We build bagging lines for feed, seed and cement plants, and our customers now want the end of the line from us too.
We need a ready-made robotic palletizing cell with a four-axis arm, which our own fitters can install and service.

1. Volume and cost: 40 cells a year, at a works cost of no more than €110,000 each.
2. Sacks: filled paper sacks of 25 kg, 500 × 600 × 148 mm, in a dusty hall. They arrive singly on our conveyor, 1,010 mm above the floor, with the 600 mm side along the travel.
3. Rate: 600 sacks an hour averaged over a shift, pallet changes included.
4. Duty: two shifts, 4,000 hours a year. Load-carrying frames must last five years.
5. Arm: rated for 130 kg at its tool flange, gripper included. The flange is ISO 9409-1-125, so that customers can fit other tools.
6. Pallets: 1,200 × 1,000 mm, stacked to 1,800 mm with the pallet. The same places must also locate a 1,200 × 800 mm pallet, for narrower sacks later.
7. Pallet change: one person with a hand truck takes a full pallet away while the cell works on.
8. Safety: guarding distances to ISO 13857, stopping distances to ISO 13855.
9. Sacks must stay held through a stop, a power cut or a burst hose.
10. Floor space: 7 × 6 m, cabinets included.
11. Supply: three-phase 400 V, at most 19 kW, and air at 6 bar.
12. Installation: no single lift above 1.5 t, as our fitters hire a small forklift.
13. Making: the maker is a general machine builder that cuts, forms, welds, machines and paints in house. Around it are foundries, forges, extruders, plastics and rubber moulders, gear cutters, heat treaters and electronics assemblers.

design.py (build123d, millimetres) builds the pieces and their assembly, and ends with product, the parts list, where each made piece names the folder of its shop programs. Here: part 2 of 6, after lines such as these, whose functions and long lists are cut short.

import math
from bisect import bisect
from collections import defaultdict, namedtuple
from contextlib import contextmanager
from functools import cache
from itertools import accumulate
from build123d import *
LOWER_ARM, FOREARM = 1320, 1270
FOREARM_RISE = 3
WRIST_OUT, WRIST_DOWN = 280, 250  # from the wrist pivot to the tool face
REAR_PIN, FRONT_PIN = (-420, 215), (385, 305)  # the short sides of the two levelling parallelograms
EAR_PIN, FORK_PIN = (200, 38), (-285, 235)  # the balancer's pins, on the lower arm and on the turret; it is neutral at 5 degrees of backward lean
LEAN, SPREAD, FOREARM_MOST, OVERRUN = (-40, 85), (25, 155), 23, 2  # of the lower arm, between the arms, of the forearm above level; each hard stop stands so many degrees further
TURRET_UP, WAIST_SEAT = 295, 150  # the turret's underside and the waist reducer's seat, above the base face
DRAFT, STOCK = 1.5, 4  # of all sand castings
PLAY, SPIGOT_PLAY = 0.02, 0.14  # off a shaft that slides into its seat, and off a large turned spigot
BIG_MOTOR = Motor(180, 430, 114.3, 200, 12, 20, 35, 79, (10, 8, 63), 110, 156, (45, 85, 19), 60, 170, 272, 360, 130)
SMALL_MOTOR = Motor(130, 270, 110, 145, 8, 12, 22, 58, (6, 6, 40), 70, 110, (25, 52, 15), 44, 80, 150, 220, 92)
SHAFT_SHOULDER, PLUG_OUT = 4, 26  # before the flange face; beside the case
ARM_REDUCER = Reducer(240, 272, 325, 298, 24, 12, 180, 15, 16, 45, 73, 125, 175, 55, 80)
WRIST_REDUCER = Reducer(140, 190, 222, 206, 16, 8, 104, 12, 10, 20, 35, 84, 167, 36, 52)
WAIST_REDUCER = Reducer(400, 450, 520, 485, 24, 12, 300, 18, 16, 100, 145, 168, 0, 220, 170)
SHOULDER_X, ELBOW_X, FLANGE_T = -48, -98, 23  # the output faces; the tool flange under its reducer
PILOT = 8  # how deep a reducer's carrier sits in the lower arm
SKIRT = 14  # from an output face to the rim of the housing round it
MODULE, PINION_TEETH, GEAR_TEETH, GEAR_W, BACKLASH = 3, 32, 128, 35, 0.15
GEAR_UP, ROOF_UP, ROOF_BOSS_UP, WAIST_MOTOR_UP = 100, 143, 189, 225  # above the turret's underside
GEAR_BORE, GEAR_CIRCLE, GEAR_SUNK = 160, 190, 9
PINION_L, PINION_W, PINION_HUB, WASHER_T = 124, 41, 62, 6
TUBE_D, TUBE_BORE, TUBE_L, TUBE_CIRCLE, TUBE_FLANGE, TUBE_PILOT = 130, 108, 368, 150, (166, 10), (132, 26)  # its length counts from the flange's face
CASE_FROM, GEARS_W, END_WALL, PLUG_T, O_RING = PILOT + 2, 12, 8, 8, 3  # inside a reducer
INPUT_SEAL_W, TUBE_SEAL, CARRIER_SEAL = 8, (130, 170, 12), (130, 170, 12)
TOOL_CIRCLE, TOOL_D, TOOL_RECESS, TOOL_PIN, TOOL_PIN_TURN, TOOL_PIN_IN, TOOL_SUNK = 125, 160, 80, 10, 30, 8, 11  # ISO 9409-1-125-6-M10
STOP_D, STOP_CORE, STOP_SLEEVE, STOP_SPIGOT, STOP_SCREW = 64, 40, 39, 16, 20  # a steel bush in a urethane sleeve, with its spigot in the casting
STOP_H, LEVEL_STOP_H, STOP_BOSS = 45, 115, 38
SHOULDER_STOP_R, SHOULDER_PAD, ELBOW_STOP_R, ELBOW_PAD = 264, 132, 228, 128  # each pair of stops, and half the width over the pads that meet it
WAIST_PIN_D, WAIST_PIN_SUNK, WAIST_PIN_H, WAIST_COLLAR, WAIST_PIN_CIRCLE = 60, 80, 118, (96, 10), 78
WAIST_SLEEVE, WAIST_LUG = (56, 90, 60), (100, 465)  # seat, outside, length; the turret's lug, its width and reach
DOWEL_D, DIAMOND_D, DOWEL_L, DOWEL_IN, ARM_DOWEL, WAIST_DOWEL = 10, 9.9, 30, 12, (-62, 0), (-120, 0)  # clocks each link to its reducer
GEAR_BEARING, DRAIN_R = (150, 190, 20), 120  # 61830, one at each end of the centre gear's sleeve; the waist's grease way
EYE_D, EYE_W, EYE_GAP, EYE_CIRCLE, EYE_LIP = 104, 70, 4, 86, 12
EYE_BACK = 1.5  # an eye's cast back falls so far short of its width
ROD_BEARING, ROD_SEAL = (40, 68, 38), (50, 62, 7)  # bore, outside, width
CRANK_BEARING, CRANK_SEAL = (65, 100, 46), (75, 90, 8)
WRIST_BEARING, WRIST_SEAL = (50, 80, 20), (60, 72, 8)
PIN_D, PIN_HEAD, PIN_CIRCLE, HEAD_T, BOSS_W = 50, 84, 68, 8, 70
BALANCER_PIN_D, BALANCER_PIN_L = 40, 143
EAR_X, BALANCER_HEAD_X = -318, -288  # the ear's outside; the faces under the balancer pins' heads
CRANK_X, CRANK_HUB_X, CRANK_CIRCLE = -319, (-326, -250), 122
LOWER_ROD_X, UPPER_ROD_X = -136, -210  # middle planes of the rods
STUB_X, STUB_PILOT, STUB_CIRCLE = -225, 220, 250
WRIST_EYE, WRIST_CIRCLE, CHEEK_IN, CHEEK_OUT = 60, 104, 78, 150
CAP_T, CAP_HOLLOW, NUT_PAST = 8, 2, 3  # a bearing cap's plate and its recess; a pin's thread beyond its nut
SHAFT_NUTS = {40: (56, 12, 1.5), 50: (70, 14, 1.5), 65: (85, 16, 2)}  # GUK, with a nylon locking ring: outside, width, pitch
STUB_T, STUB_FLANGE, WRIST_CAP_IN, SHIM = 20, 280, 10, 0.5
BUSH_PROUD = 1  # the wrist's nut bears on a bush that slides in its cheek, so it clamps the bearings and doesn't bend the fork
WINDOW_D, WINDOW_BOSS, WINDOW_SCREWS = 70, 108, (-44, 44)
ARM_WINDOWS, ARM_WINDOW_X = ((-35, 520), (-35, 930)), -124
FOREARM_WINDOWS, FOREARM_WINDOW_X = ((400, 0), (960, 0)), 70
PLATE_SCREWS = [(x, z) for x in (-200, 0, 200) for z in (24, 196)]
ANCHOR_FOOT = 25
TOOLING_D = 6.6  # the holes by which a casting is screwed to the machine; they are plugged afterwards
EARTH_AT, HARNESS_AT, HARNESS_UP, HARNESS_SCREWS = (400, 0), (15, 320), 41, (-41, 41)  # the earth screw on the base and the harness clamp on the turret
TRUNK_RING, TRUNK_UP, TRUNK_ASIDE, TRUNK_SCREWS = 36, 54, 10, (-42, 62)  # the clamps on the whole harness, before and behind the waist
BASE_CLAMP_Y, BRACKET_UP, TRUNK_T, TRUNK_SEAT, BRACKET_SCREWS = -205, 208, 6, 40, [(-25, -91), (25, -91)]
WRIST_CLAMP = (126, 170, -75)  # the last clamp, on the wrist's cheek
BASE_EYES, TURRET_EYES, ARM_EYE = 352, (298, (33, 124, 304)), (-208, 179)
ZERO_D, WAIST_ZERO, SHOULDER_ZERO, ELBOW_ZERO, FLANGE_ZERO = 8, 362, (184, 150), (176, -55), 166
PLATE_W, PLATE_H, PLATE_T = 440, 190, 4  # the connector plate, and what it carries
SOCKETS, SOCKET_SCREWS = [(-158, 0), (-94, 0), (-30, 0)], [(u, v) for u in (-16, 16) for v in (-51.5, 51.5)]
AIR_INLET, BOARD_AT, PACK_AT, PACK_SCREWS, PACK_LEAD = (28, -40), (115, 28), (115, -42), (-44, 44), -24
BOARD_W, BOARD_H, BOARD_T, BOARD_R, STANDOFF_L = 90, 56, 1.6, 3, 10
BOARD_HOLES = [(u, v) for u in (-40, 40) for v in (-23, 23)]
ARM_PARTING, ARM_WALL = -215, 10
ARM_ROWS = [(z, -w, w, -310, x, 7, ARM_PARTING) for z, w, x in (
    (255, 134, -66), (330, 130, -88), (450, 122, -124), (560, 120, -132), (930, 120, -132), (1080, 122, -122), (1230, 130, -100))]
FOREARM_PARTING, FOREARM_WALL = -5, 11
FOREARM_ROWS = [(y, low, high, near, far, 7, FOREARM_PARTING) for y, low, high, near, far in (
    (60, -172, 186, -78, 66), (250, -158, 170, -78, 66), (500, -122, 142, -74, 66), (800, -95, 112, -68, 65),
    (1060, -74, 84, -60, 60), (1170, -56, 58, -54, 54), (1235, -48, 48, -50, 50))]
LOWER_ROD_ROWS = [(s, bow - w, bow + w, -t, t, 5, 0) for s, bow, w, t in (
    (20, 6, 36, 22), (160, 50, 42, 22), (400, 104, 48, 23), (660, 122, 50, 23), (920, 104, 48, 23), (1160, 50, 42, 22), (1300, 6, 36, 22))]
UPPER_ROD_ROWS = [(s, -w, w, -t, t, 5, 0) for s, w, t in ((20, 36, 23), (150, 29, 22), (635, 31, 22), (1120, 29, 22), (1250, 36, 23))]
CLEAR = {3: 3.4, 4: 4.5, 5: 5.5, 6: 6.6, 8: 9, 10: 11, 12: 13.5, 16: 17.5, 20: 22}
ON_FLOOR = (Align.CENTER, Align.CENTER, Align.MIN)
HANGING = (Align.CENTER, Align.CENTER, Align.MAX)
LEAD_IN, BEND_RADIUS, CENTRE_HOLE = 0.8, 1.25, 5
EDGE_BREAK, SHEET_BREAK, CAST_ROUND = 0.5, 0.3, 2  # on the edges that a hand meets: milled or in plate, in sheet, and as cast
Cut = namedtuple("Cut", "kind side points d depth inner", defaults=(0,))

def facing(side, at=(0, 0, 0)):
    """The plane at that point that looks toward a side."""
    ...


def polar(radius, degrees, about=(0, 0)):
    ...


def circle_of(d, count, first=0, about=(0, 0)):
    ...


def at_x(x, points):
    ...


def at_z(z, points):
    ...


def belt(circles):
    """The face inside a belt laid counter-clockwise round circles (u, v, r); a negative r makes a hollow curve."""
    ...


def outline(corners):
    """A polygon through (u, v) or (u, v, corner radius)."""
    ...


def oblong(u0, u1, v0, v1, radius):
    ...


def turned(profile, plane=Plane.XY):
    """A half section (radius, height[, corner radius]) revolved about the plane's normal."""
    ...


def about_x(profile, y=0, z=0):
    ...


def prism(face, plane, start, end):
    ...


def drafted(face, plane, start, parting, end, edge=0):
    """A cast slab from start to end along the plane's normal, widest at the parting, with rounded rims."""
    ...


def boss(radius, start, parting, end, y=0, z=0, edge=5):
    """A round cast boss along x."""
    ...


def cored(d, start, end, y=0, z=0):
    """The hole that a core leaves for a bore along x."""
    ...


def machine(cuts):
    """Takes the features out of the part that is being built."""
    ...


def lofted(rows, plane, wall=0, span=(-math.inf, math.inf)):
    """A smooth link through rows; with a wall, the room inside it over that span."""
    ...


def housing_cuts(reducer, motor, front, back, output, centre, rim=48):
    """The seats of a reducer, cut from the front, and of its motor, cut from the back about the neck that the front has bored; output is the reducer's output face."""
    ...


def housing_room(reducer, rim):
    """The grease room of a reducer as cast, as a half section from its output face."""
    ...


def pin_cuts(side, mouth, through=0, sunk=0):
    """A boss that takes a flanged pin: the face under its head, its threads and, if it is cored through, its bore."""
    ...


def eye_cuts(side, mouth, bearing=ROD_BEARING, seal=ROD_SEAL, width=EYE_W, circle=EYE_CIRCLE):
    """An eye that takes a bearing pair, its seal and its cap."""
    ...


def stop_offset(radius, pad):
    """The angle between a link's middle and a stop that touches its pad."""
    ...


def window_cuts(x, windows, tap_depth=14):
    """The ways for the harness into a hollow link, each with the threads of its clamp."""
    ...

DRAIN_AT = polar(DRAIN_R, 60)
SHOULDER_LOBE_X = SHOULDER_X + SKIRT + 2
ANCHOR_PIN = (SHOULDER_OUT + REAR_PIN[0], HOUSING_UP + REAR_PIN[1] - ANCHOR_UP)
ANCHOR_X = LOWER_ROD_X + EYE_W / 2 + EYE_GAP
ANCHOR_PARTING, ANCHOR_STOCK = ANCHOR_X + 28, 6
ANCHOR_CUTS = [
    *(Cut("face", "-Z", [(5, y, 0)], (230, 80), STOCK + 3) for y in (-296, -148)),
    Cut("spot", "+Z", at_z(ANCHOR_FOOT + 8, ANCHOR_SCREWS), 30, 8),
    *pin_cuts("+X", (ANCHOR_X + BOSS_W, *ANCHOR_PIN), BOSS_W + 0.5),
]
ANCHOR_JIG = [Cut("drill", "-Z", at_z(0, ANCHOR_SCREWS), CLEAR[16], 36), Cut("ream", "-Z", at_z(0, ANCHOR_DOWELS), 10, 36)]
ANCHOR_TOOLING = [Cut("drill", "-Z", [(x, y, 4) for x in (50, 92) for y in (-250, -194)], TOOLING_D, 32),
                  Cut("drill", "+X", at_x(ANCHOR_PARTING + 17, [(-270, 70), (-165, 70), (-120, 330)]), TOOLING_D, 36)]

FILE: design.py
@cache
def rod_anchor_skin():
    web = [(*ANCHOR_PIN, 42), (-296, 27, 16), (-146, 27, 16)]
    foot = [(-318, -ANCHOR_STOCK), (-266, -ANCHOR_STOCK), (-258, 6), (-186, 6), (-178, -ANCHOR_STOCK), (-122, -ANCHOR_STOCK), (-122, ANCHOR_FOOT + 8, 6), (-318, ANCHOR_FOOT + 8, 6)]  # stands on two pads
    with BuildPart() as skin:
        add(drafted(outline(foot), Plane.YZ, -98, ANCHOR_PARTING, 106))
        add(drafted(belt(web), Plane.YZ, ANCHOR_PARTING - 16, ANCHOR_PARTING, ANCHOR_PARTING + 16, 6))
        add(boss(51, ANCHOR_X, ANCHOR_PARTING, ANCHOR_X + BOSS_W + STOCK, *ANCHOR_PIN, 3))
        strut = drafted(belt([(-222, 26, 12), (-200, 200, 12)]), Plane.YZ, ANCHOR_PARTING, ANCHOR_PARTING, 100)
        add(strut & prism(outline([(ANCHOR_PARTING, 0), (98, 0), (98, 28), (ANCHOR_PARTING, 215)]), Plane.XZ, 100, 300))
    return skin.part


def make_rod_anchor():
    with BuildPart() as anchor:
        add(rod_anchor_skin())
        add(cored(PIN_D, ANCHOR_X - 5, ANCHOR_X + 90, *ANCHOR_PIN), mode=Mode.SUBTRACT)
        machine(ANCHOR_TOOLING + ANCHOR_CUTS + ANCHOR_JIG)
    return anchor.part


UPRIGHT = Plane(origin=(0, 0, 0), x_dir=(0, 0, 1), z_dir=(1, 0, 0))
HUB_FLOOR = 31  # under the heads of the carrier screws
HEAD_POSTS = (90, 210, 330)  # inside the head's wall; they tie its two flanges, and feed the one from the other as it freezes
LOWER_ARM_CUTS = [
    *(cut for x, z, d in ((SHOULDER_X, 0, 290), (ELBOW_X, LOWER_ARM, 360)) for cut in (
        Cut("face", "+X", [(x + PILOT, 0, z)], d, STOCK + 1, 76),
        Cut("seat", "+X", [(x + PILOT, 0, z)], ARM_REDUCER.carrier, PILOT, 82),
        Cut("drill", "+X", at_x(x, circle_of(ARM_REDUCER.out_circle, ARM_REDUCER.out_count, 0, (0, z))), CLEAR[16], HUB_FLOOR + 8),
        Cut("ream", "+X", [(x, ARM_DOWEL[0], z + ARM_DOWEL[1])], DOWEL_D, DOWEL_L - DOWEL_IN),
        Cut("spot", "-X", at_x(x - HUB_FLOOR - 6, circle_of(ARM_REDUCER.out_circle, ARM_REDUCER.out_count, 0, (0, z))), 28, 6))),
    *window_cuts(ARM_WINDOW_X, ARM_WINDOWS, 24),
    Cut("face", "-X", [(STUB_X, 0, LOWER_ARM)], 300, STOCK + 1, 200),
    Cut("seat", "-X", [(STUB_X, 0, LOWER_ARM)], STUB_PILOT, 8, STUB_PILOT - 2 * STOCK),
    Cut("tap", "-X", at_x(STUB_X, circle_of(STUB_CIRCLE, 8, 0, (0, LOWER_ARM))), 10, 18),
    *pin_cuts("-X", (BALANCER_HEAD_X, *EAR_PIN), sunk=BALANCER_HEAD_X - EAR_X + 2),
]
ELBOW_PAD_X = ELBOW_X + 5
LOWER_ARM_JIG = [Cut("ream", "-X", [(BALANCER_HEAD_X, *EAR_PIN)], BALANCER_PIN_D, 254), Cut("ream", "+X", [(-58, *polar(*SHOULDER_ZERO))], ZERO_D, 52),
                 Cut("dowel", "+X", [(ELBOW_PAD_X, *polar(*ELBOW_ZERO, (0, LOWER_ARM)))], ZERO_D, 14), Cut("tap", "+Z", [(ARM_EYE[0], 0, LOWER_ARM + ARM_EYE[1])], 12, 23)]
LOWER_ARM_TOOLING = [Cut("drill", "-X", at_x(-312, ARM_WINDOWS), TOOLING_D, 16), Cut("drill", "-X", [(-320, 215, 205)], TOOLING_D, 44)]


def crank_relief(further=0):
    """The room that the bell crank sweeps beside the head of the lower arm."""
    path = outline([(300, -156 - further), (24 + further, -156 - further, 40), (-260, -594 - 2 * further), (-260, 300), (300, 300)])
    return drafted(Pos(0, LOWER_ARM) * path, Plane.YZ, -330, -330, STUB_X + 3 + further)


@cache
def lower_arm_skin():
    face, top = SHOULDER_X + PILOT + STOCK, ELBOW_X + PILOT + STOCK
    ear = [(*EAR_PIN, 62), (216, 205, 52), (80, 380, 30), (-78, 380, 30), (-88, 300, 30), (0, 0, -128)]
    flank = outline([(-270, -50), (-270, 430), (-300, 430), (EAR_X - 6, 170), (EAR_X - 6, -50)])  # sinks the ear into the beam
    with BuildPart() as skin:
        add(lofted(ARM_ROWS, UPRIGHT))
        add(crank_relief(), mode=Mode.SUBTRACT)
        add(about_x([(0, STUB_X - STOCK), (146, STUB_X - STOCK), (150, STUB_X + 1), (175, STUB_X + 1, 6), (175, ARM_PARTING), (171, top, 3), (0, top)], 0, LOWER_ARM))
        add(about_x([(41, face), (136, face), (146, -58, 8), (202, -58, 6), (208, -41), (223, -41, 3), (224, -72, 10), (190, -108, 10), (176, -108, 6),
                     (160, -76, 8), (128, -76, 6), (116, -83, 6), (41, -83)]))
        add(prism(belt([(-112, 160, 22), (0, 40, -100), (112, 160, 22), (96, 300, 22), (-96, 300, 22)]), Plane.YZ, -112, -62))  # neck
        add(drafted(Pos(0, LOWER_ARM) * oblong(-19, 19, 165, ARM_EYE[1], 3), Plane.YZ, ARM_EYE[0] - 16, ARM_PARTING, ARM_EYE[0] + 17))  # the eye bolt's seat
        add(boss(46, -175, -175, -84, *EAR_PIN))
        for way in (1, -1):  # the pads that meet the shoulder's and the elbow's stops
            add(drafted(oblong(*sorted((way * 84, way * (SHOULDER_PAD + 0.5))), 176, 238, 6), Plane.YZ, -84, -84, SHOULDER_LOBE_X - 10, 2))
            add(drafted(oblong(*sorted((way * 84, way * (ELBOW_PAD + 2.5))), LOWER_ARM - 192, LOWER_ARM - 105, 8), Plane.YZ, ARM_PARTING, ARM_PARTING, ELBOW_PAD_X, 2))
        add(drafted(belt(ear), Plane.YZ, EAR_X - 1, -280, -280, 12) & prism(flank, Plane.XZ, -400, 400))
        add(boss(51, -300, -245, -245, *EAR_PIN, 3))
        for y, z in ARM_WINDOWS:
            add(boss(WINDOW_BOSS / 2, -160, -160, ARM_WINDOW_X + STOCK, y, z, 3))
    return skin.part


@cache
def lower_arm_room():
    mouth, floor = STUB_PILOT / 2 - STOCK, ELBOW_X - HUB_FLOOR - STOCK
    with BuildPart() as room:
        add(lofted(ARM_ROWS, UPRIGHT, ARM_WALL, (270, 1240)))
        add(crank_relief(ARM_WALL + 2), mode=Mode.SUBTRACT)
        add(about_x([(0, -260), (144, -260), (144, -195), (0, -195)], 0, LOWER_ARM), mode=Mode.SUBTRACT)
        add(about_x([(0, -110 - 12), (150, -110 - 12), (150, -60), (0, -60)], 0, LOWER_ARM), mode=Mode.SUBTRACT)
        add(about_x([(0, STUB_X - 10), (mouth, STUB_X - 10), (mouth, -194), (160, -196, 10), (158, -116, 12), (132, -116), (118, floor), (41, floor), (41, -80), (0, -80)], 0, LOWER_ARM))
        add([boss(34, ARM_PARTING, ELBOW_X, ELBOW_X, *polar(156, a, (0, LOWER_ARM))) for a in HEAD_POSTS], mode=Mode.SUBTRACT)
        for y, z in ARM_WINDOWS:
            add(cored(WINDOW_D, -170, -114, y, z))
    return room.part


def make_lower_arm():
    with BuildPart() as arm:
        add(lower_arm_skin())
        add([lower_arm_room(), cored(BALANCER_PIN_D, -330, -30, *EAR_PIN)], mode=Mode.SUBTRACT)
        machine(LOWER_ARM_TOOLING + LOWER_ARM_CUTS + LOWER_ARM_JIG)
    return arm.part


ELBOW_STOPS = [polar(ELBOW_STOP_R, way * (OVERRUN + stop_offset(ELBOW_STOP_R, ELBOW_PAD)) - spread) for spread, way in zip(SPREAD, (1, -1))]
# The upper level rod's rear eye meets this one, 13 degrees before its parallelogram would fold flat.
CRANK_ARM, CRANK_ANGLE = math.hypot(*FRONT_PIN), math.degrees(math.atan2(FRONT_PIN[1], FRONT_PIN[0]))
LEVEL_STOP_AT = polar(CRANK_ARM, CRANK_ANGLE - FOREARM_MOST - OVERRUN - 2 * math.degrees(math.asin((EYE_D + STOP_D) / 4 / CRANK_ARM)))
FOREARM_STOPS = [*ELBOW_STOPS, LEVEL_STOP_AT]
ELBOW_PORTS = [(ELBOW_X + ARM_REDUCER.motor_at, 0, way * 104) for way in (1, -1)]
FOREARM_CUTS = [
    *housing_cuts(ARM_REDUCER, BIG_MOTOR, "-X", "+X", (ELBOW_X, 0, 0), SKIRT, 68),
    Cut("face", "-X", at_x(ELBOW_X + SKIRT, FOREARM_STOPS), 2 * STOP_BOSS + 20, STOCK + 2),
    Cut("pocket", "-X", at_x(ELBOW_X + SKIRT, FOREARM_STOPS), STOP_CORE, STOP_SPIGOT + 1),
    Cut("tap", "+X", ELBOW_PORTS, 6, 14), Cut("drill", "+X", ELBOW_PORTS, 5, 46),
    *window_cuts(FOREARM_WINDOW_X, FOREARM_WINDOWS),
    *(cut for side, x in (("+X", WRIST_EYE), ("-X", -WRIST_EYE)) for cut in (
        Cut("face", side, [(x, FOREARM, 0)], 136, STOCK + 1),
        Cut("tap", side, at_x(x, circle_of(WRIST_CIRCLE, 4, 45, (FOREARM, 0))), 6, 14))),
    Cut("seat", "+X", [(WRIST_EYE, FOREARM, 0)], WRIST_BEARING[1], 2 * WRIST_EYE + STOCK + 1, WRIST_BEARING[1] - 2 * STOCK),
    Cut("rim", "-X", [*at_x(ELBOW_X + SKIRT, FOREARM_STOPS[1:]), (-WRIST_EYE, FOREARM, WRIST_CIRCLE / 2)], 0, EDGE_BREAK),
    Cut("mouth", "-X", [(-WRIST_EYE, FOREARM, WRIST_CIRCLE / 2)], 0, LEAD_IN),
    Cut("rim", "+X", [*at_x(FOREARM_WINDOW_X, FOREARM_WINDOWS), (WRIST_EYE, FOREARM, WRIST_CIRCLE / 2)], 0, EDGE_BREAK),
]
FOREARM_ZERO = polar(ELBOW_ZERO[0], ELBOW_ZERO[1] - FOREARM_RISE)
FOREARM_JIG = [Cut("tap", "-X", at_x(ELBOW_X + SKIRT + STOP_SPIGOT + 1, FOREARM_STOPS), STOP_SCREW, 46),
               Cut("drill", "+X", [(24, *FOREARM_ZERO)], ZERO_D + 2, 72), Cut("ream", "-X", [(ELBOW_X + SKIRT, *FOREARM_ZERO)], ZERO_D, 38)]
FOREARM_TOOLING = [Cut("drill", "-X", at_x(-80, FOREARM_WINDOWS), TOOLING_D, 34)]


def lobe_hollow():
    """Keeps the lobe of the elbow's outer stop thin."""
    return about_x([(0, -27), (22, -27, 6), (24, FOREARM_PARTING + 10), (22, 40), (0, 40)], *ELBOW_STOPS[1])


@cache
def forearm_skin():
    rim, back = ELBOW_X + SKIRT - STOCK, ELBOW_X + ARM_REDUCER.motor_at + STOCK
    with BuildPart() as skin:
        add(lofted(FOREARM_ROWS, Plane.YZ))
        add(about_x([(0, rim), (198, rim, 3), (200.5, FOREARM_PARTING), (198, 70, 22), (142, 70), (134, back, 3), (0, back)]))
        add([boss(STOP_BOSS + 2, rim, FOREARM_PARTING, FOREARM_PARTING + 14, *p, 3) for p in (ELBOW_STOPS[0], LEVEL_STOP_AT)])
        add(drafted(belt([(*ELBOW_STOPS[1], STOP_BOSS + 2), (*(0.6 * v for v in ELBOW_STOPS[1]), 58)]), Plane.YZ, rim, FOREARM_PARTING, FOREARM_PARTING + 10, 3))
        add(about_x([(147, 90), (152, 14, 8), (182, 14, 8), (186, 90)]), mode=Mode.SUBTRACT)
        fillet(skin.edges(Select.LAST).filter_by(GeomType.CIRCLE).filter_by_position(Axis.X, 67, back), CAST_ROUND)
        add([lobe_hollow(), about_x([(0, rim - 1), (16, rim - 1), (15, rim + STOP_SPIGOT, 3), (0, rim + STOP_SPIGOT)], *ELBOW_STOPS[1])], mode=Mode.SUBTRACT)
        add(boss(66, -WRIST_EYE - STOCK, FOREARM_PARTING, WRIST_EYE + STOCK, FOREARM, 0, 3))
        add([boss(WINDOW_BOSS / 2, 30, 30, FOREARM_WINDOW_X + STOCK, y, z, 3) for y, z in FOREARM_WINDOWS])
    return skin.part


@cache
def forearm_room():
    with BuildPart() as room:
        add(lofted(FOREARM_ROWS, Plane.YZ, FOREARM_WALL, (100, FOREARM)))
        add([about_x([(0, -100), (r, -100), (r, 100), (0, 100)], y) for r, y in ((197, 0), (62, FOREARM))], mode=Mode.SUBTRACT)  # it runs from the elbow's housing to the wrist's eye
        add([about_x([(0, -100), (36, -100), (36, -55), (24, -10), (24, 100), (0, 100)], *p) for p in (ELBOW_STOPS[0], LEVEL_STOP_AT)], mode=Mode.SUBTRACT)
        add(prism(belt([(0, 0, 20), (*ELBOW_STOPS[0], 20)]), Plane.YZ, -100, 100), mode=Mode.SUBTRACT)  # a web, through which the riser on this post feeds the housing
        for y, z in FOREARM_WINDOWS:
            add(cored(WINDOW_D, 20, 80, y, z))
        add(turned(housing_room(ARM_REDUCER, SKIRT), facing("+X", (ELBOW_X, 0, 0))))
        add(cored(WRIST_BEARING[1], -70, 70, FOREARM))
    return room.part


def make_forearm():
    with BuildPart() as arm:
        add(forearm_skin())
        add(forearm_room(), mode=Mode.SUBTRACT)
        machine(FOREARM_TOOLING + FOREARM_CUTS + FOREARM_JIG)
    return arm.part


CRANK_PARTING = -280
REAR_BOSS_W = LOWER_ROD_X - EYE_W / 2 - EYE_GAP - CRANK_X
BELL_CRANK_CUTS = [
    *eye_cuts("-X", (CRANK_HUB_X[0], 0, 0), CRANK_BEARING, CRANK_SEAL, CRANK_HUB_X[1] - CRANK_HUB_X[0], CRANK_CIRCLE),
    *pin_cuts("-X", (CRANK_X, *FRONT_PIN), BOSS_W + 1),
    *pin_cuts("-X", (CRANK_X, *REAR_PIN), REAR_BOSS_W + 0.5),
]
BELL_CRANK_TOOLING = [Cut("drill", "-X", at_x(-304, [(-290, 140), (270, 200), (0, 108)]), TOOLING_D, 50)]


@cache
def bell_crank_skin():
    web = [(0, 0, 88), (*FRONT_PIN, 40), (-25, 560, -430), (*REAR_PIN, 40)]
    with BuildPart() as skin:
        add(drafted(belt(web), Plane.YZ, -302, CRANK_PARTING, -258, 8))
        add(boss(74, CRANK_HUB_X[0] - STOCK, CRANK_PARTING, CRANK_HUB_X[1] - EYE_BACK, 0, 0, 3))
        add(boss(51, CRANK_X - STOCK, CRANK_PARTING, CRANK_X + BOSS_W, *FRONT_PIN, 3))
        add(boss(51, CRANK_X - STOCK, CRANK_PARTING, CRANK_X + REAR_BOSS_W, *REAR_PIN, 3))
    return skin.part


def bell_crank_holes():
    return [cored(CRANK_SEAL[1], -335, -245), cored(PIN_D, -335, -245, *FRONT_PIN), cored(PIN_D, -335, -170, *REAR_PIN)]


def make_bell_crank():
    with BuildPart() as crank:
        add(bell_crank_skin())
        add(bell_crank_holes(), mode=Mode.SUBTRACT)
        machine(BELL_CRANK_TOOLING + BELL_CRANK_CUTS)
    return crank.part


def rod_cuts(length):
    """A level rod's eyes open to opposite sides."""
    return [*eye_cuts("-X", (-EYE_W / 2, 0, 0)), *eye_cuts("+X", (EYE_W / 2, length, 0))]


def rod_skin(rows, length):
    with BuildPart() as skin:
        add(lofted(rows, Plane.YZ))
        add(boss(EYE_D / 2, -EYE_W / 2 - STOCK, 0, EYE_W / 2 - EYE_BACK, 0, 0, 3))
        add(boss(EYE_D / 2, EYE_BACK - EYE_W / 2, 0, EYE_W / 2 + STOCK, length, 0, 3))
    return skin.part


def rod_tooling(rows):
    return [Cut("drill", "+X", [(26, s, (low + high) / 2) for s, low, high, *_ in (rows[1], rows[-2])], TOOLING_D, 54)]


def level_rod(rows, length):
    with BuildPart() as rod:
        add(rod_skin(rows, length))
        add([cored(ROD_SEAL[1], -45, 45, y) for y in (0, length)], mode=Mode.SUBTRACT)
        machine(rod_tooling(rows) + rod_cuts(length))
    return rod.part


def make_lower_level_rod():
    return level_rod(LOWER_ROD_ROWS, LOWER_ARM)


def make_upper_level_rod():
    return level_rod(UPPER_ROD_ROWS, FOREARM)


WRIST_OUTPUT = (0, WRIST_OUT, FLANGE_T - WRIST_DOWN)
WRIST_MOTOR_Z = WRIST_OUTPUT[2] + WRIST_REDUCER.motor_at
WRIST_SKIRT = 8
LEVER_X = UPPER_ROD_X + EYE_W / 2 + EYE_GAP
WRIST_PORTS = [(0, WRIST_OUT + way * 76, WRIST_MOTOR_Z) for way in (1, -1)]
WRIST_CUTS = [
    *(cut._replace(d=(150, 190)) if cut.kind == "face" and cut.side == "+Z" else cut
      for cut in housing_cuts(WRIST_REDUCER, SMALL_MOTOR, "-Z", "+Z", WRIST_OUTPUT, WRIST_SKIRT, 34)),
    Cut("tap", "+Z", WRIST_PORTS, 6, 14), Cut("drill", "+Z", WRIST_PORTS, 5, 52),
    Cut("gap", "+Z", [(0, 0, -38)], (2 * CHEEK_IN, 100), 76),
    Cut("face", "-X", [(-CHEEK_OUT, 0, 0)], 112, STOCK + 1),
    Cut("face", "+X", [(CHEEK_OUT, 0, 0)], 112, STOCK + 1),
    Cut("seat", "+X", [(CHEEK_OUT, 0, 0)], WRIST_BEARING[0], CHEEK_OUT - CHEEK_IN + STOCK + 1),
    Cut("tap", "+X", at_x(CHEEK_OUT, circle_of(PIN_CIRCLE, 4, 45)), 6, 14),
    Cut("face", "+X", [WRIST_CLAMP], 112, STOCK + 1),
    Cut("tap", "+X", [(*WRIST_CLAMP[:2], WRIST_CLAMP[2] + v) for v in HARNESS_SCREWS], 6, 14),
    Cut("seat", "-X", [(-CHEEK_OUT, 0, 0)], WRIST_SEAL[0], CHEEK_OUT - CHEEK_IN + STOCK + 1, WRIST_SEAL[0] - 2 * STOCK),
]
LEVER_CUTS = pin_cuts("+X", (LEVER_X + BOSS_W, *FRONT_PIN), BOSS_W + 0.5)
WRIST_LUG, WRIST_LUG_Z = (0, WRIST_OUT + 146), (-196, -180)
WRIST_TOOLING = [Cut("drill", "+Z", at_z(-66, [(-50, 110), (0, 110), (50, 110)]), TOOLING_D, 60), Cut("drill", "+Z", [(*WRIST_LUG, WRIST_LUG_Z[1])], TOOLING_D, 22),
                 Cut("drill", "-X", at_x(-148, [(150, 60), (280, 165), (362, 60)]), TOOLING_D, 46)]
WRIST_JIG = [Cut("ream", "+Z", [(0, WRIST_OUT + FLANGE_ZERO, WRIST_LUG_Z[1])], ZERO_D, 18)]

@cache
def wrist_body_skin():
    rim, top = WRIST_OUTPUT[2] + WRIST_SKIRT - STOCK, WRIST_MOTOR_Z + STOCK
    cheeks = [(0, 0, 52), (215, -140, 42), (300, -130, 42), (300, -90, 22)]
    lever = [(0, 0, 46), (225, -132, 42), (345, -90, 36), (*FRONT_PIN, 42)]
    with BuildPart() as skin:
        add(turned([(0, rim), (130, rim, 3), (130, -135, 30), (100, top - 10, 12), (92, top), (0, top)], Plane.XY.shift_origin((0, WRIST_OUT, 0))))
        add(prism(belt([(110, -88, 15), (200, -92, 19)]), Plane.YZ, -100, 100))  # ties the cheeks
        add(prism(belt([(0, WRIST_OUT + 110, 20), (0, WRIST_OUT + FLANGE_ZERO, 12)]), Plane.XY, *WRIST_LUG_Z))  # holds the rotary feed against turning
        add(drafted(belt(cheeks), Plane.YZ, CHEEK_IN + 10, CHEEK_IN + 10, 124, 10))
        add(drafted(Pos(WRIST_CLAMP[1:]) * oblong(-17, 17, -50, 50, 6), Plane.YZ, 112, 112, WRIST_CLAMP[0] + STOCK))
        add(drafted(belt(cheeks), Plane.YZ, -118, -CHEEK_IN - 10, -CHEEK_IN - 10))
        add(drafted(belt(lever), Plane.YZ, -146, -106, -106, 10))
        window = belt([(190, 30, 14), (300, -20, 14), (320, 150, 14)])
        add(drafted(window, Plane.YZ, -164, -164, -102), mode=Mode.SUBTRACT)
        add(drafted(belt([(150, -76, 16), (226, -132, 30), (340, -90, 24)]), Plane.YZ, -164, -164, -130, 4), mode=Mode.SUBTRACT)  # thins the lever where it meets the housing
        add([boss(55, -CHEEK_OUT - STOCK, -CHEEK_IN - 8, -CHEEK_IN - 8), boss(55, CHEEK_IN + 8, CHEEK_IN + 8, CHEEK_OUT + STOCK)])
        add([boss(38, -100, -100, -CHEEK_IN + STOCK, edge=2), boss(36, CHEEK_IN - STOCK, 100, 100, edge=2)])
        add(boss(51, LEVER_X, LEVER_X + BOSS_W + STOCK, LEVER_X + BOSS_W + STOCK, *FRONT_PIN, 3))
        split(bisect_by=Plane.XY.offset(FRONT_PIN[1] + 46), keep=Keep.BOTTOM)  # a flat to stand on while it is milled
    return skin.part


def wrist_body_room():
    return turned(housing_room(WRIST_REDUCER, WRIST_SKIRT), facing("+Z", WRIST_OUTPUT))


def make_wrist_body():
    with BuildPart() as wrist:
        add(wrist_body_skin())
        add([wrist_body_room(), cored(WRIST_SEAL[0], -160, 0), cored(WRIST_BEARING[0], 0, 160), cored(PIN_D, -180, -90, *FRONT_PIN)], mode=Mode.SUBTRACT)
        machine(WRIST_TOOLING + WRIST_CUTS + LEVER_CUTS + WRIST_JIG)
    return wrist.part


# ---------------------------------------------------------------- the arm's turned and cut pieces
def holes_on(circle, count, z, kind, d, depth, first=45, side="+Z"):
    return Cut(kind, side, at_z(z, circle_of(circle, count, first)), d, depth)


def lathe_piece(profile, cuts=(), centre_hole=False):
    """A half section (radius, height) revolved about z, then drilled."""
    with BuildPart() as piece:
        with BuildSketch(Plane.XZ):
            add(outline(profile))
        revolve(axis=Axis.Z)
        if centre_hole:
            with Locations((0, 0, profile[-1][1])):
                Cone(0, CENTRE_HOLE * math.tan(math.radians(30)), CENTRE_HOLE, align=HANGING, mode=Mode.SUBTRACT)
        machine(cuts)
    return piece.part


def pin_head(d=PIN_HEAD, t=HEAD_T):
    return [(0, -t), (d / 2 - 1, -t), (d / 2, 1 - t), (d / 2, -0.5), (d / 2 - 0.5, 0)]


def journal(d, start, end):
    """A plain length with a lead-in at its far end."""
    return [(d / 2, start), (d / 2, end - 1.5), (d / 2 - 0.6, end)]


def nut_end(d, face):
    """The relief and fine thread for a shaft nut that bears at that face."""
    r, end = d / 2, face + SHAFT_NUTS[d][1] + NUT_PAST
    return [(r, face - 2), (r - 1.3, face - 2), (r - 1.3, face + 2), (r, face + 2), (r, end - 1.3), (r - 1.3, end), (0, end)]


def rod_pin_profile(boss_w):
    shoulder = boss_w + EYE_GAP + EYE_LIP
    return [*pin_head(), *journal(PIN_D - PLAY, 0, shoulder), (ROD_BEARING[0] / 2, shoulder), *nut_end(ROD_BEARING[0], shoulder + ROD_BEARING[2])]


def cap_profile(bearing, outside, spigot):
    """A blind cap whose spigot holds a bearing's outer ring."""
    r, inner = bearing[1] / 2 - PLAY, bearing[1] / 2 - 4
    return [(0, -CAP_T), (outside / 2 - 2, -CAP_T), (outside / 2, 2 - CAP_T), (outside / 2, 0), (r, 0), (r, spigot - 0.6), (r - 0.6, spigot), (inner, spigot), (inner, -CAP_HOLLOW), (0, -CAP_HOLLOW)]


def ring_profile(bore, outside, length, edge=0.6):
    r, big = bore / 2, outside / 2
    return [(r + edge, 0), (big - edge, 0), (big, edge), (big, length - edge), (big - edge, length), (r + edge, length), (r, length - edge), (r, edge)]


def stop_profile(high):
    """A spigot, a flange and the core of the sleeve, round a sunk screw."""
    hole, spigot, flange, head = CLEAR[STOP_SCREW] / 2, STOP_CORE / 2 - PLAY, high - STOP_SLEEVE, high - STOP_SCREW
    return [(hole, -STOP_SPIGOT), (spigot - 1, -STOP_SPIGOT), (spigot, 1 - STOP_SPIGOT), (spigot, 0), (STOP_D / 2 - 0.5, 0), (STOP_D / 2, 0.5), (STOP_D / 2, flange), (STOP_CORE / 2, flange),
            (STOP_CORE / 2, high - 1), (STOP_CORE / 2 - 1, high), (16, high), (16, head), (hole, head)]


PIN_HOLES = [holes_on(PIN_CIRCLE, 4, -HEAD_T, "drill", CLEAR[6], HEAD_T + 1, side="-Z")]
ROD_PIN, LONG_ROD_PIN = rod_pin_profile(BOSS_W), rod_pin_profile(REAR_BOSS_W)
BALANCER_PIN = [*pin_head(), *journal(BALANCER_PIN_D - PLAY, 0, BALANCER_PIN_L), (0, BALANCER_PIN_L)]
WRIST_SHAFT = [*pin_head(), *((min(r, (WRIST_BEARING[0] - PLAY) / 2), z) for r, z in [(WRIST_BEARING[0] / 2, 0), *nut_end(WRIST_BEARING[0], 2 * CHEEK_OUT + BUSH_PROUD)])]
CRANK_SHOULDER = STUB_X - CRANK_HUB_X[1] + EYE_LIP
CRANK_HOLLOW = [(0, 72), (17, 72), (23, -6)]  # as cast
CRANK_SHAFT = [*CRANK_HOLLOW, (STUB_PILOT / 2 - 1, -6), ((STUB_PILOT - SPIGOT_PLAY) / 2, -5), ((STUB_PILOT - SPIGOT_PLAY) / 2, 0), (STUB_FLANGE / 2, 0), (STUB_FLANGE / 2, STUB_T - 2),
               (STUB_FLANGE / 2 - 2, STUB_T), *journal(CRANK_SEAL[0], STUB_T, CRANK_SHOULDER), (CRANK_BEARING[0] / 2, CRANK_SHOULDER),
               *nut_end(CRANK_BEARING[0], CRANK_SHOULDER + CRANK_BEARING[2])]
CRANK_SHAFT_HOLES = [holes_on(STUB_CIRCLE, 8, STUB_T, "drill", CLEAR[10], STUB_T + 1, 0)]
ROD_CAP = cap_profile(ROD_BEARING, EYE_D - 2, EYE_W - EYE_LIP - ROD_BEARING[2])
CRANK_CAP = cap_profile(CRANK_BEARING, 140, CRANK_HUB_X[1] - CRANK_HUB_X[0] - EYE_LIP - CRANK_BEARING[2])
WRIST_CAP = [(WRIST_SEAL[1] / 2 + 0.6, -CAP_T), (58, -CAP_T), (60, 2 - CAP_T), (60, 0), (WRIST_BEARING[1] / 2 - PLAY, 0), (WRIST_BEARING[1] / 2 - PLAY, WRIST_CAP_IN - SHIM - 0.6),
             (WRIST_BEARING[1] / 2 - 0.6, WRIST_CAP_IN - SHIM), (34, WRIST_CAP_IN - SHIM), (34, WRIST_SEAL[2] - CAP_T + 1), (WRIST_SEAL[1] / 2, WRIST_SEAL[2] - CAP_T + 1), (WRIST_SEAL[1] / 2, 0.6 - CAP_T)]
ROD_CAP_HOLES, CRANK_CAP_HOLES, WRIST_CAP_HOLES = ([holes_on(d, 4, -CAP_T, "drill", CLEAR[6], CAP_T + 1, side="-Z")] for d in (EYE_CIRCLE, CRANK_CIRCLE, WRIST_CIRCLE))
WRIST_INSIDE = WRIST_EYE - WRIST_CAP_IN - WRIST_BEARING[2]  # from the middle to each bearing
SPACER_RIM = [(WRIST_SEAL[0] / 2, 4), (WRIST_BEARING[1] / 2 - 0.5, 10)]  # keeps it on the axis until the shaft comes
SPACER_END = [(WRIST_BEARING[0] / 2 + 0.05, LEAD_IN), (WRIST_BEARING[0] / 2 + LEAD_IN, 0), (WRIST_SEAL[0] / 2, 0), *SPACER_RIM]
WRIST_SPACER = [*SPACER_END, *((r, 2 * WRIST_INSIDE - z) for r, z in reversed(SPACER_END))]
WRIST_BUSH = ring_profile(WRIST_BEARING[0] + 0.04, WRIST_SEAL[0] - PLAY, CHEEK_OUT + BUSH_PROUD - WRIST_EYE + WRIST_CAP_IN, 1)
WRIST_RING = ring_profile(WRIST_BEARING[0] + 0.1, WRIST_SEAL[0], CHEEK_IN - WRIST_EYE + WRIST_CAP_IN)
TUBE_TRACK, TUBE_SEAT = TUBE_D - SPIGOT_PLAY, TUBE_PILOT[0] - PLAY
CABLE_TUBE = [(TUBE_BORE / 2 + 2, -TUBE_FLANGE[1]), *pin_head(*TUBE_FLANGE)[1:], (TUBE_SEAT / 2, 0), (TUBE_SEAT / 2, TUBE_PILOT[1] - 3), (TUBE_TRACK / 2, TUBE_PILOT[1]), (TUBE_TRACK / 2, TUBE_L - 4),
              (TUBE_TRACK / 2 - 1.5, TUBE_L), (TUBE_BORE / 2 + 2, TUBE_L), (TUBE_BORE / 2, TUBE_L - 2), (TUBE_BORE / 2, 2 - TUBE_FLANGE[1])]
TUBE_HOLES = [holes_on(TUBE_CIRCLE, 4, -TUBE_FLANGE[1], "drill", CLEAR[6], TUBE_FLANGE[1] + 1, side="-Z")]
TOOL_FLANGE = [(TOOL_RECESS / 2 + 0.6, 0), (TOOL_D / 2 - 1, 0), (TOOL_D / 2, 1), (TOOL_D / 2, FLANGE_T + 4), (TOOL_D / 2 - 1, FLANGE_T + 5),
               (WRIST_REDUCER.carrier / 2 + 0.6, FLANGE_T + 5), (WRIST_REDUCER.carrier / 2, FLANGE_T + 4.4), (WRIST_REDUCER.carrier / 2, FLANGE_T), (22, FLANGE_T), (22, 8),
               (TOOL_RECESS / 2, 8), (TOOL_RECESS / 2, 0.6)]
STOP_BUSH, LEVEL_STOP = stop_profile(STOP_H), stop_profile(LEVEL_STOP_H)
WAIST_STOP = [(0, 2 - WAIST_PIN_SUNK), (WAIST_PIN_D / 2 - 1, 2 - WAIST_PIN_SUNK), ((WAIST_PIN_D - 2 * PLAY) / 2, 4 - WAIST_PIN_SUNK), ((WAIST_PIN_D - 2 * PLAY) / 2, 0), (WAIST_COLLAR[0] / 2, 0),
              (WAIST_COLLAR[0] / 2, WAIST_COLLAR[1]), (WAIST_PIN_D / 2 + 2, WAIST_COLLAR[1]), (WAIST_PIN_D / 2, WAIST_COLLAR[1] + 4), (WAIST_PIN_D / 2, WAIST_PIN_H - WAIST_SLEEVE[2]),
              *journal(WAIST_SLEEVE[0], WAIST_PIN_H - WAIST_SLEEVE[2], WAIST_PIN_H), (0, WAIST_PIN_H)]
WAIST_STOP_HOLES = [holes_on(WAIST_PIN_CIRCLE, 2, 0, "drill", CLEAR[6], WAIST_COLLAR[1] + 1, 0, "-Z")]
TOOL_PIN_AT = polar(TOOL_CIRCLE / 2, TOOL_PIN_TURN)
TOOL_FLANGE_CUTS = [holes_on(WRIST_REDUCER.out_circle, WRIST_REDUCER.out_count, 0, "spot", 17, TOOL_SUNK, 15, "-Z"),
                    holes_on(WRIST_REDUCER.out_circle, WRIST_REDUCER.out_count, 0, "drill", CLEAR[10], FLANGE_T + 1, 15, "-Z"),
                    Cut("ream", "-Z", [(*TOOL_PIN_AT, 0)], TOOL_PIN, 14)]
TOOL_THREADS = holes_on(TOOL_CIRCLE, 6, 0, "tap", 10, FLANGE_T + 3, 0, "-Z")


def make_rod_pin():
    return lathe_piece(ROD_PIN, PIN_HOLES, centre_hole=True)


def make_long_rod_pin():
    return lathe_piece(LONG_ROD_PIN, PIN_HOLES, centre_hole=True)


def make_balancer_pin():
    return lathe_piece(BALANCER_PIN, PIN_HOLES, centre_hole=True)


def make_wrist_shaft():
    return lathe_piece(WRIST_SHAFT, PIN_HOLES, centre_hole=True)


def make_crank_shaft():
    return lathe_piece(CRANK_SHAFT, CRANK_SHAFT_HOLES)


def make_rod_cap():
    return lathe_piece(ROD_CAP, ROD_CAP_HOLES)


def make_crank_cap():
    return lathe_piece(CRANK_CAP, CRANK_CAP_HOLES)


def make_wrist_cap():
    return lathe_piece(WRIST_CAP, WRIST_CAP_HOLES)


def make_wrist_spacer():
    return lathe_piece(WRIST_SPACER)


def make_wrist_ring():
    return lathe_piece(WRIST_RING)


def make_wrist_bush():
    return lathe_piece(WRIST_BUSH)


def make_stop_bush():
    return lathe_piece(STOP_BUSH)


def make_level_stop():
    return lathe_piece(LEVEL_STOP)


def make_waist_stop():
    return lathe_piece(WAIST_STOP, WAIST_STOP_HOLES, centre_hole=True)


def make_cable_tube():
    return lathe_piece(CABLE_TUBE, TUBE_HOLES)


def make_tool_flange():
    return lathe_piece(TOOL_FLANGE, [*TOOL_FLANGE_CUTS, TOOL_THREADS])


def spur_face(teeth):
    """Involute teeth of 20 degrees, the first one on +x."""
    pitch = MODULE * teeth / 2
    base, root, tip = pitch * math.cos(math.radians(20)), pitch - 1.25 * MODULE, pitch + MODULE

    def half_width(r):
        roll = [math.acos(base / max(at, base)) for at in (pitch, r)]
        return math.degrees((math.pi * MODULE - 2 * BACKLASH) / (4 * pitch) + math.tan(roll[0]) - roll[0] - math.tan(roll[1]) + roll[1])

    edges, start = [], max(root, base)
    radii = [start, (start + tip) / 2, tip]
    for middle in (360 * k / teeth for k in range(teeth)):
        rise, fall = ([polar(r, middle + way * half_width(r)) for r in radii] for way in (-1, 1))
        feet = polar(root, middle + half_width(root)), polar(root, middle + 360 / teeth - half_width(root))
        edges += [Edge.make_three_point_arc(*rise), Edge.make_line(rise[2], fall[2]), Edge.make_three_point_arc(*fall), Edge.make_line(*feet)]
        if root < base:
            edges += [Edge.make_line(fall[0], feet[0]), Edge.make_line(feet[1], polar(base, middle + 360 / teeth - half_width(base)))]
    return Face(Wire(edges))


def keyway(motor, start, end):
    """The hub's keyway for a motor's DIN 6885 key, toward +x."""
    return prism(Pos(0, -motor.key[0] / 2) * outline([(0, 0), (keyway_top(motor), 0), (keyway_top(motor), motor.key[0]), (0, motor.key[0])]), Plane.XY, start, end)


def keyway_top(motor):
    return motor.shaft / 2 + motor.key[1] / 2 - 0.4


GEAR_CUTS = [holes_on(GEAR_CIRCLE, 8, GEAR_W, "spot", 15, GEAR_SUNK, 0), holes_on(GEAR_CIRCLE, 8, GEAR_W, "drill", CLEAR[8], GEAR_W + 1, 0)]
GEAR_TOOLING = [holes_on(290, 4, GEAR_W, "drill", TOOLING_D, GEAR_W + 1)]
PINION_BORE_L = BIG_MOTOR.shaft_l - SHAFT_SHOULDER + 2
PINION_FLOOR, PINION_TIP = PINION_L - PINION_BORE_L, MODULE * (PINION_TEETH / 2 + 1)
PINION = [(25, 0), (PINION_TIP, 0), (PINION_TIP, PINION_W), (PINION_HUB / 2, PINION_W), (PINION_HUB / 2, PINION_L - 1), (PINION_HUB / 2 - 1, PINION_L),
          (BIG_MOTOR.shaft / 2 + 0.6, PINION_L), (BIG_MOTOR.shaft / 2, PINION_L - 0.6), (BIG_MOTOR.shaft / 2, PINION_FLOOR), (25, PINION_FLOOR)]
PINION_WASHER = [(CLEAR[12] / 2, 0), (23, 0), (23.5, 0.5), (23.5, WASHER_T - 0.5), (23, WASHER_T), (CLEAR[12] / 2, WASHER_T)]


def make_centre_gear():
    with BuildPart() as gear:
        add(prism(spur_face(GEAR_TEETH), Plane.XY, 0, GEAR_W))
        Cylinder(GEAR_BORE / 2, GEAR_W, align=ON_FLOOR, mode=Mode.SUBTRACT)
        machine(GEAR_TOOLING + GEAR_CUTS)
    return gear.part


def make_waist_pinion():
    with BuildPart() as pinion:
        add(prism(spur_face(PINION_TEETH), Plane.XY, 0, PINION_W))
        with Locations((0, 0, PINION_W)):
            Cylinder(PINION_HUB / 2, PINION_L - PINION_W, align=ON_FLOOR)
        add(turned([(r + (r == PINION_TIP), z) for r, z in PINION]), mode=Mode.INTERSECT)
        add(keyway(BIG_MOTOR, 0, PINION_L), mode=Mode.SUBTRACT)
    return pinion.part


def make_pinion_washer():
    return lathe_piece(PINION_WASHER)


def shifted(points, by):
    return [(u + by[0], v + by[1]) for u, v in points]


PLATE_MIDDLE = sum(z for _, z in PLATE_SCREWS) / len(PLATE_SCREWS)
PLATE_HOLES = [Cut("tap", "+Z", at_z(PLATE_T, [p for at in SOCKETS for p in shifted(SOCKET_SCREWS, at)] + shifted([(u, 0) for u in PACK_SCREWS], PACK_AT)), 4, PLATE_T + 2),
               Cut("ream", "+Z", at_z(PLATE_T, shifted(BOARD_HOLES, BOARD_AT)), 4.2, PLATE_T + 1)]


def connector_plate_blank():
    with BuildPart() as plate:
        with BuildSketch():
            RectangleRounded(PLATE_W, PLATE_H + 6, 10)
            with Locations(shifted(PLATE_SCREWS, (0, -PLATE_MIDDLE))):
                Circle(3.5, mode=Mode.SUBTRACT)
            with Locations(SOCKETS):
                RectangleRounded(36, 86, 3, mode=Mode.SUBTRACT)
            with Locations(AIR_INLET):
                Circle(CLEAR[16] / 2, mode=Mode.SUBTRACT)
            with Locations((PACK_AT[0] + PACK_LEAD, PACK_AT[1])):
                Circle(7, mode=Mode.SUBTRACT)
        extrude(amount=PLATE_T)
        machine(PLATE_HOLES)
    return plate.part


def make_connector_plate():
    return deburred(connector_plate_blank(), PLATE_T)


BRACKET_PATH = [(BRACKET_SCREWS[0][1] - 13, TRUNK_T / 2), (-TRUNK_UP - TRUNK_T / 2, TRUNK_T / 2), (-TRUNK_UP - TRUNK_T / 2, TRUNK_SEAT + 15)]
BRACKET_THREADS = [Cut("tap", "+Y", [(x, -TRUNK_UP, TRUNK_SEAT) for x in TRUNK_SCREWS], 6, TRUNK_T + 2)]


def make_clamp_bracket():
    with BuildPart() as bracket:
        add(prism(folded(BRACKET_PATH, TRUNK_T), Plane.YZ, -TRUNK_SCREWS[1] - 10, TRUNK_SCREWS[1] + 10))
        machine([Cut("drill", "+Z", at_z(TRUNK_T, BRACKET_SCREWS), CLEAR[6], TRUNK_T + 1), *BRACKET_THREADS])
    return bracket.part


def make_battery_board():
    with BuildPart() as board:
        with BuildSketch():
            RectangleRounded(BOARD_W, BOARD_H, BOARD_R)
            with Locations(BOARD_HOLES):
                Circle(1.6, mode=Mode.SUBTRACT)
        extrude(amount=BOARD_T)
    return board.part


# ---------------------------------------------------------------- the arm's bought units
def ring(bore, outside, start, end):
    return turned([(bore / 2, start), (outside / 2, start), (outside / 2, end), (bore / 2, end)])


def tapped(points, d, depth, way=-1):
    """Plain holes at a thread's diameter, from the points along z."""
    return [Pos(p) * ring(0, d, 0, way * depth) for p in points]


def plug_places(motor):
    """The outer ends of the power plug and the encoder plug."""
    return [(0, motor.square / 2 + PLUG_OUT, z) for z in (motor.shield + 35, (motor.cap_from + motor.length) / 2 - 4)]


def make_motor_case(motor):
    bore, seat, width = motor.bearing
    notch, room = round(motor.circle / 8 ** 0.5) - motor.screw - 1, motor.stator / 2
    with BuildPart() as case:
        with BuildSketch():
            RectangleRounded(motor.square, motor.square, motor.screw)
            with PolarLocations(motor.circle / 2, 4, 45):
                Circle(CLEAR[motor.screw] / 2, mode=Mode.SUBTRACT)
        extrude(amount=motor.flange)
        with BuildSketch(Plane.XY.offset(motor.flange)):
            Rectangle(motor.square - 4, motor.square - 4)
            with GridLocations(2 * notch + 60, 2 * notch + 60, 2, 2):
                RectangleRounded(60, 60, motor.screw, mode=Mode.SUBTRACT)
        extrude(amount=motor.cap_from - motor.flange)
        with BuildSketch(Plane.XY.offset(motor.cap_from)):
            RectangleRounded(motor.cap, motor.cap, 18)
        extrude(amount=motor.length - motor.cap_from)
        fillet(case.edges().group_by(Axis.Z)[-1], 8)
        Cylinder(motor.spigot / 2 - PLAY / 2, 3, align=HANGING)
        for end, d in zip(plug_places(motor), (motor.square / 4.5, 26)):
            add(facing("-Y", end) * ring(0, d, 0, end[1] - 30))
        add(turned([(0, -5), (bore / 2 + 0.5, -5), (bore / 2 + 0.5, 5), (seat / 2, 5), (seat / 2, 5 + width), (room, 5 + width), (room, motor.shield), (seat / 2, motor.shield),
                    (seat / 2, motor.shield + width), (room, motor.shield + width), (room, motor.cap_from - 8), (8, motor.cap_from - 8), (8, motor.cap_from),
                    (motor.cap / 2 - 6, motor.cap_from), (motor.cap / 2 - 6, motor.length - 6), (0, motor.length - 6)]), mode=Mode.SUBTRACT)
    return case.part


def make_motor_stator(motor):
    inner, outer, start, end = motor.rotor / 2 + 0.8, motor.stator / 2, motor.stack_from, motor.stack_from + motor.stack
    head = motor.square / 8
    return lathe_piece([(inner, start), (inner + 2, start), (inner + 2, start - head, 6), (outer - 4, start - head, 6), (outer - 4, start), (outer, start),
                        (outer, end), (outer - 4, end), (outer - 4, end + head, 6), (inner + 2, end + head, 6), (inner + 2, end), (inner, end)])


def make_motor_rotor(motor):
    shaft, seat, end = (motor.shaft - PLAY) / 2, (motor.bearing[0] - PLAY) / 2, motor.stack_from + motor.stack
    with BuildPart() as rotor:
        add(turned([(0, -motor.shaft_l), (shaft - 1, -motor.shaft_l), (shaft, 1 - motor.shaft_l), (shaft, -SHAFT_SHOULDER), (seat, -SHAFT_SHOULDER), (seat, motor.stack_from),
                    (motor.rotor / 2, motor.stack_from), (motor.rotor / 2, end), (seat, end), (seat, motor.cap_from - 12), (5, motor.cap_from - 12), (5, motor.cap_from + 24), (0, motor.cap_from + 24)]))
        with BuildSketch(Plane.YZ.shift_origin((0, 0, 6 + motor.key[2] / 2 - motor.shaft_l))):
            SlotOverall(motor.key[2], motor.key[0] - PLAY, rotation=90)
        extrude(amount=keyway_top(motor) - 0.3)
        add(tapped([(0, 0, -motor.shaft_l)], motor.screw, 28, 1), mode=Mode.SUBTRACT)
    return rotor.part


def make_motor_bearing(motor):
    bore, outside, width = motor.bearing
    with BuildPart() as bearing:
        add(ring(bore, outside, 0, width))
        add([ring(bore + 8, outside - 8, z, z + 1) for z in (0, width - 1)], mode=Mode.SUBTRACT)
    return bearing.part


def make_motor_brake(motor):
    start, end = motor.shield + motor.bearing[2], motor.cap_from - 14
    with BuildPart() as brake:
        add(ring(motor.bearing[0] + 1, motor.stator - 14, start, end))
        add(ring(motor.stator - 34, motor.stator, end - 14, end - 7), mode=Mode.SUBTRACT)  # between armature and counter plate
    return brake.part


def make_motor_encoder():
    return lathe_piece([(5.5, 0), (29, 0), (29, 34, 3), (0, 34), (0, 26), (5.5, 26)])


def carrier_top(reducer):
    return reducer.length - GEARS_W - 5


def main_bearings(reducer):
    """Where the two angular-contact bearings begin, and their section."""
    return (CASE_FROM + 5, carrier_top(reducer) - 21), (reducer.carrier - 20, reducer.carrier + 12, 16)


def o_ring_seat(reducer):
    """The bottom diameter and the middle of the groove in the case's spigot."""
    return reducer.body - 5, reducer.flange_to + 10


def plug_bore(reducer):
    return GEAR_BORE if reducer is WAIST_REDUCER else {55: 62, 36: 42}[reducer.hub]


def make_reducer_case(reducer):
    inner, outer, spigot = reducer.carrier / 2 + 0.5, reducer.body / 2, (reducer.body - PLAY) / 2
    starts, (_, outside, width) = main_bearings(reducer)
    groove, at = o_ring_seat(reducer)
    with BuildPart() as case:
        add(turned([(inner, CASE_FROM), (outer, CASE_FROM), (outer, reducer.flange_from), (reducer.flange_d / 2, reducer.flange_from), (reducer.flange_d / 2, reducer.flange_to),
                    (spigot, reducer.flange_to), (spigot, reducer.length - 1), (spigot - 1, reducer.length), (inner, reducer.length)]))
        add([*(ring(0, outside, z, z + width) for z in starts), ring(groove, reducer.flange_d, at - 2, at + 2)], mode=Mode.SUBTRACT)
        add(tapped(at_z(reducer.flange_to, circle_of(reducer.case_circle, reducer.case_count)), CLEAR[reducer.case_screw], reducer.flange_to - reducer.flange_from), mode=Mode.SUBTRACT)
    return case.part


def make_reducer_carrier(reducer):  # the crankshafts' spur gears are drawn without teeth
    r, bore, top = (reducer.carrier - PLAY) / 2, plug_bore(reducer) / 2, carrier_top(reducer)
    starts, (inside, outside, width) = main_bearings(reducer)
    gear = (reducer.carrier - reducer.hub) / 4 - 1
    with BuildPart() as carrier:
        add(turned([(bore, 0), (r - 1, 0), (r, 1), (r, top), (bore, top)]))
        add([ring(inside - PLAY, outside, z, z + width) for z in starts], mode=Mode.SUBTRACT)
        if reducer is WAIST_REDUCER:
            seat = top - GEAR_BEARING[2]
            add([ring(0, CARRIER_SEAL[1], 0, CARRIER_SEAL[2] + 2), ring(0, GEAR_BEARING[1], seat, top), ring(0, GEAR_BEARING[1] - 14, seat - 2, top)], mode=Mode.SUBTRACT)
            add([Pos(DRAIN_AT) * ring(0, d, 0, deep) for d, deep in ((12, 20), (10, top))], mode=Mode.SUBTRACT)  # the grease way through it
        if reducer is not WRIST_REDUCER:
            add(Pos(WAIST_DOWEL if reducer is WAIST_REDUCER else ARM_DOWEL) * ring(0, DOWEL_D + PLAY, 0, DOWEL_IN + 3), mode=Mode.SUBTRACT)
        with Locations((0, 0, top)), PolarLocations(reducer.hub / 2 + 0.5 + gear, 3):
            Cylinder(gear, GEARS_W, align=ON_FLOOR)
        add(tapped(at_z(0, circle_of(reducer.out_circle, reducer.out_count)), reducer.out_screw, 2.2 * reducer.out_screw, 1), mode=Mode.SUBTRACT)
    return carrier.part


def make_main_bearing(reducer):
    bore, outside, width = main_bearings(reducer)[1]
    with BuildPart() as bearing:
        add(ring(bore, outside, 0, width))
        add([ring(bore + 10, outside - 10, z, z + 2) for z in (0, width - 2)], mode=Mode.SUBTRACT)
    return bearing.part


def gear_wall(reducer, motor):
    """The face of an input gear that its end screw bears on."""
    return reducer.motor_at - motor.shaft_l - 2 - END_WALL


def make_input_gear(reducer, motor):  # drawn without teeth
    r, top, wall = reducer.hub / 2, reducer.motor_at - SHAFT_SHOULDER, gear_wall(reducer, motor)
    low, hole = min(wall - 2, carrier_top(reducer) - 2), CLEAR[motor.screw] / 2
    with BuildPart() as gear:
        add(turned([(motor.screw, low), (r - 1, low), (r, low + 1), (r, top - 2), (r - 0.8, top), (motor.shaft / 2, top), (motor.shaft / 2, wall + END_WALL),
                    (hole, wall + END_WALL), (hole, wall), (motor.screw, wall)]))
        add(keyway(motor, wall + END_WALL, top), mode=Mode.SUBTRACT)
    return gear.part


SLEEVE_TOP = TURRET_UP - WAIST_SEAT + GEAR_UP
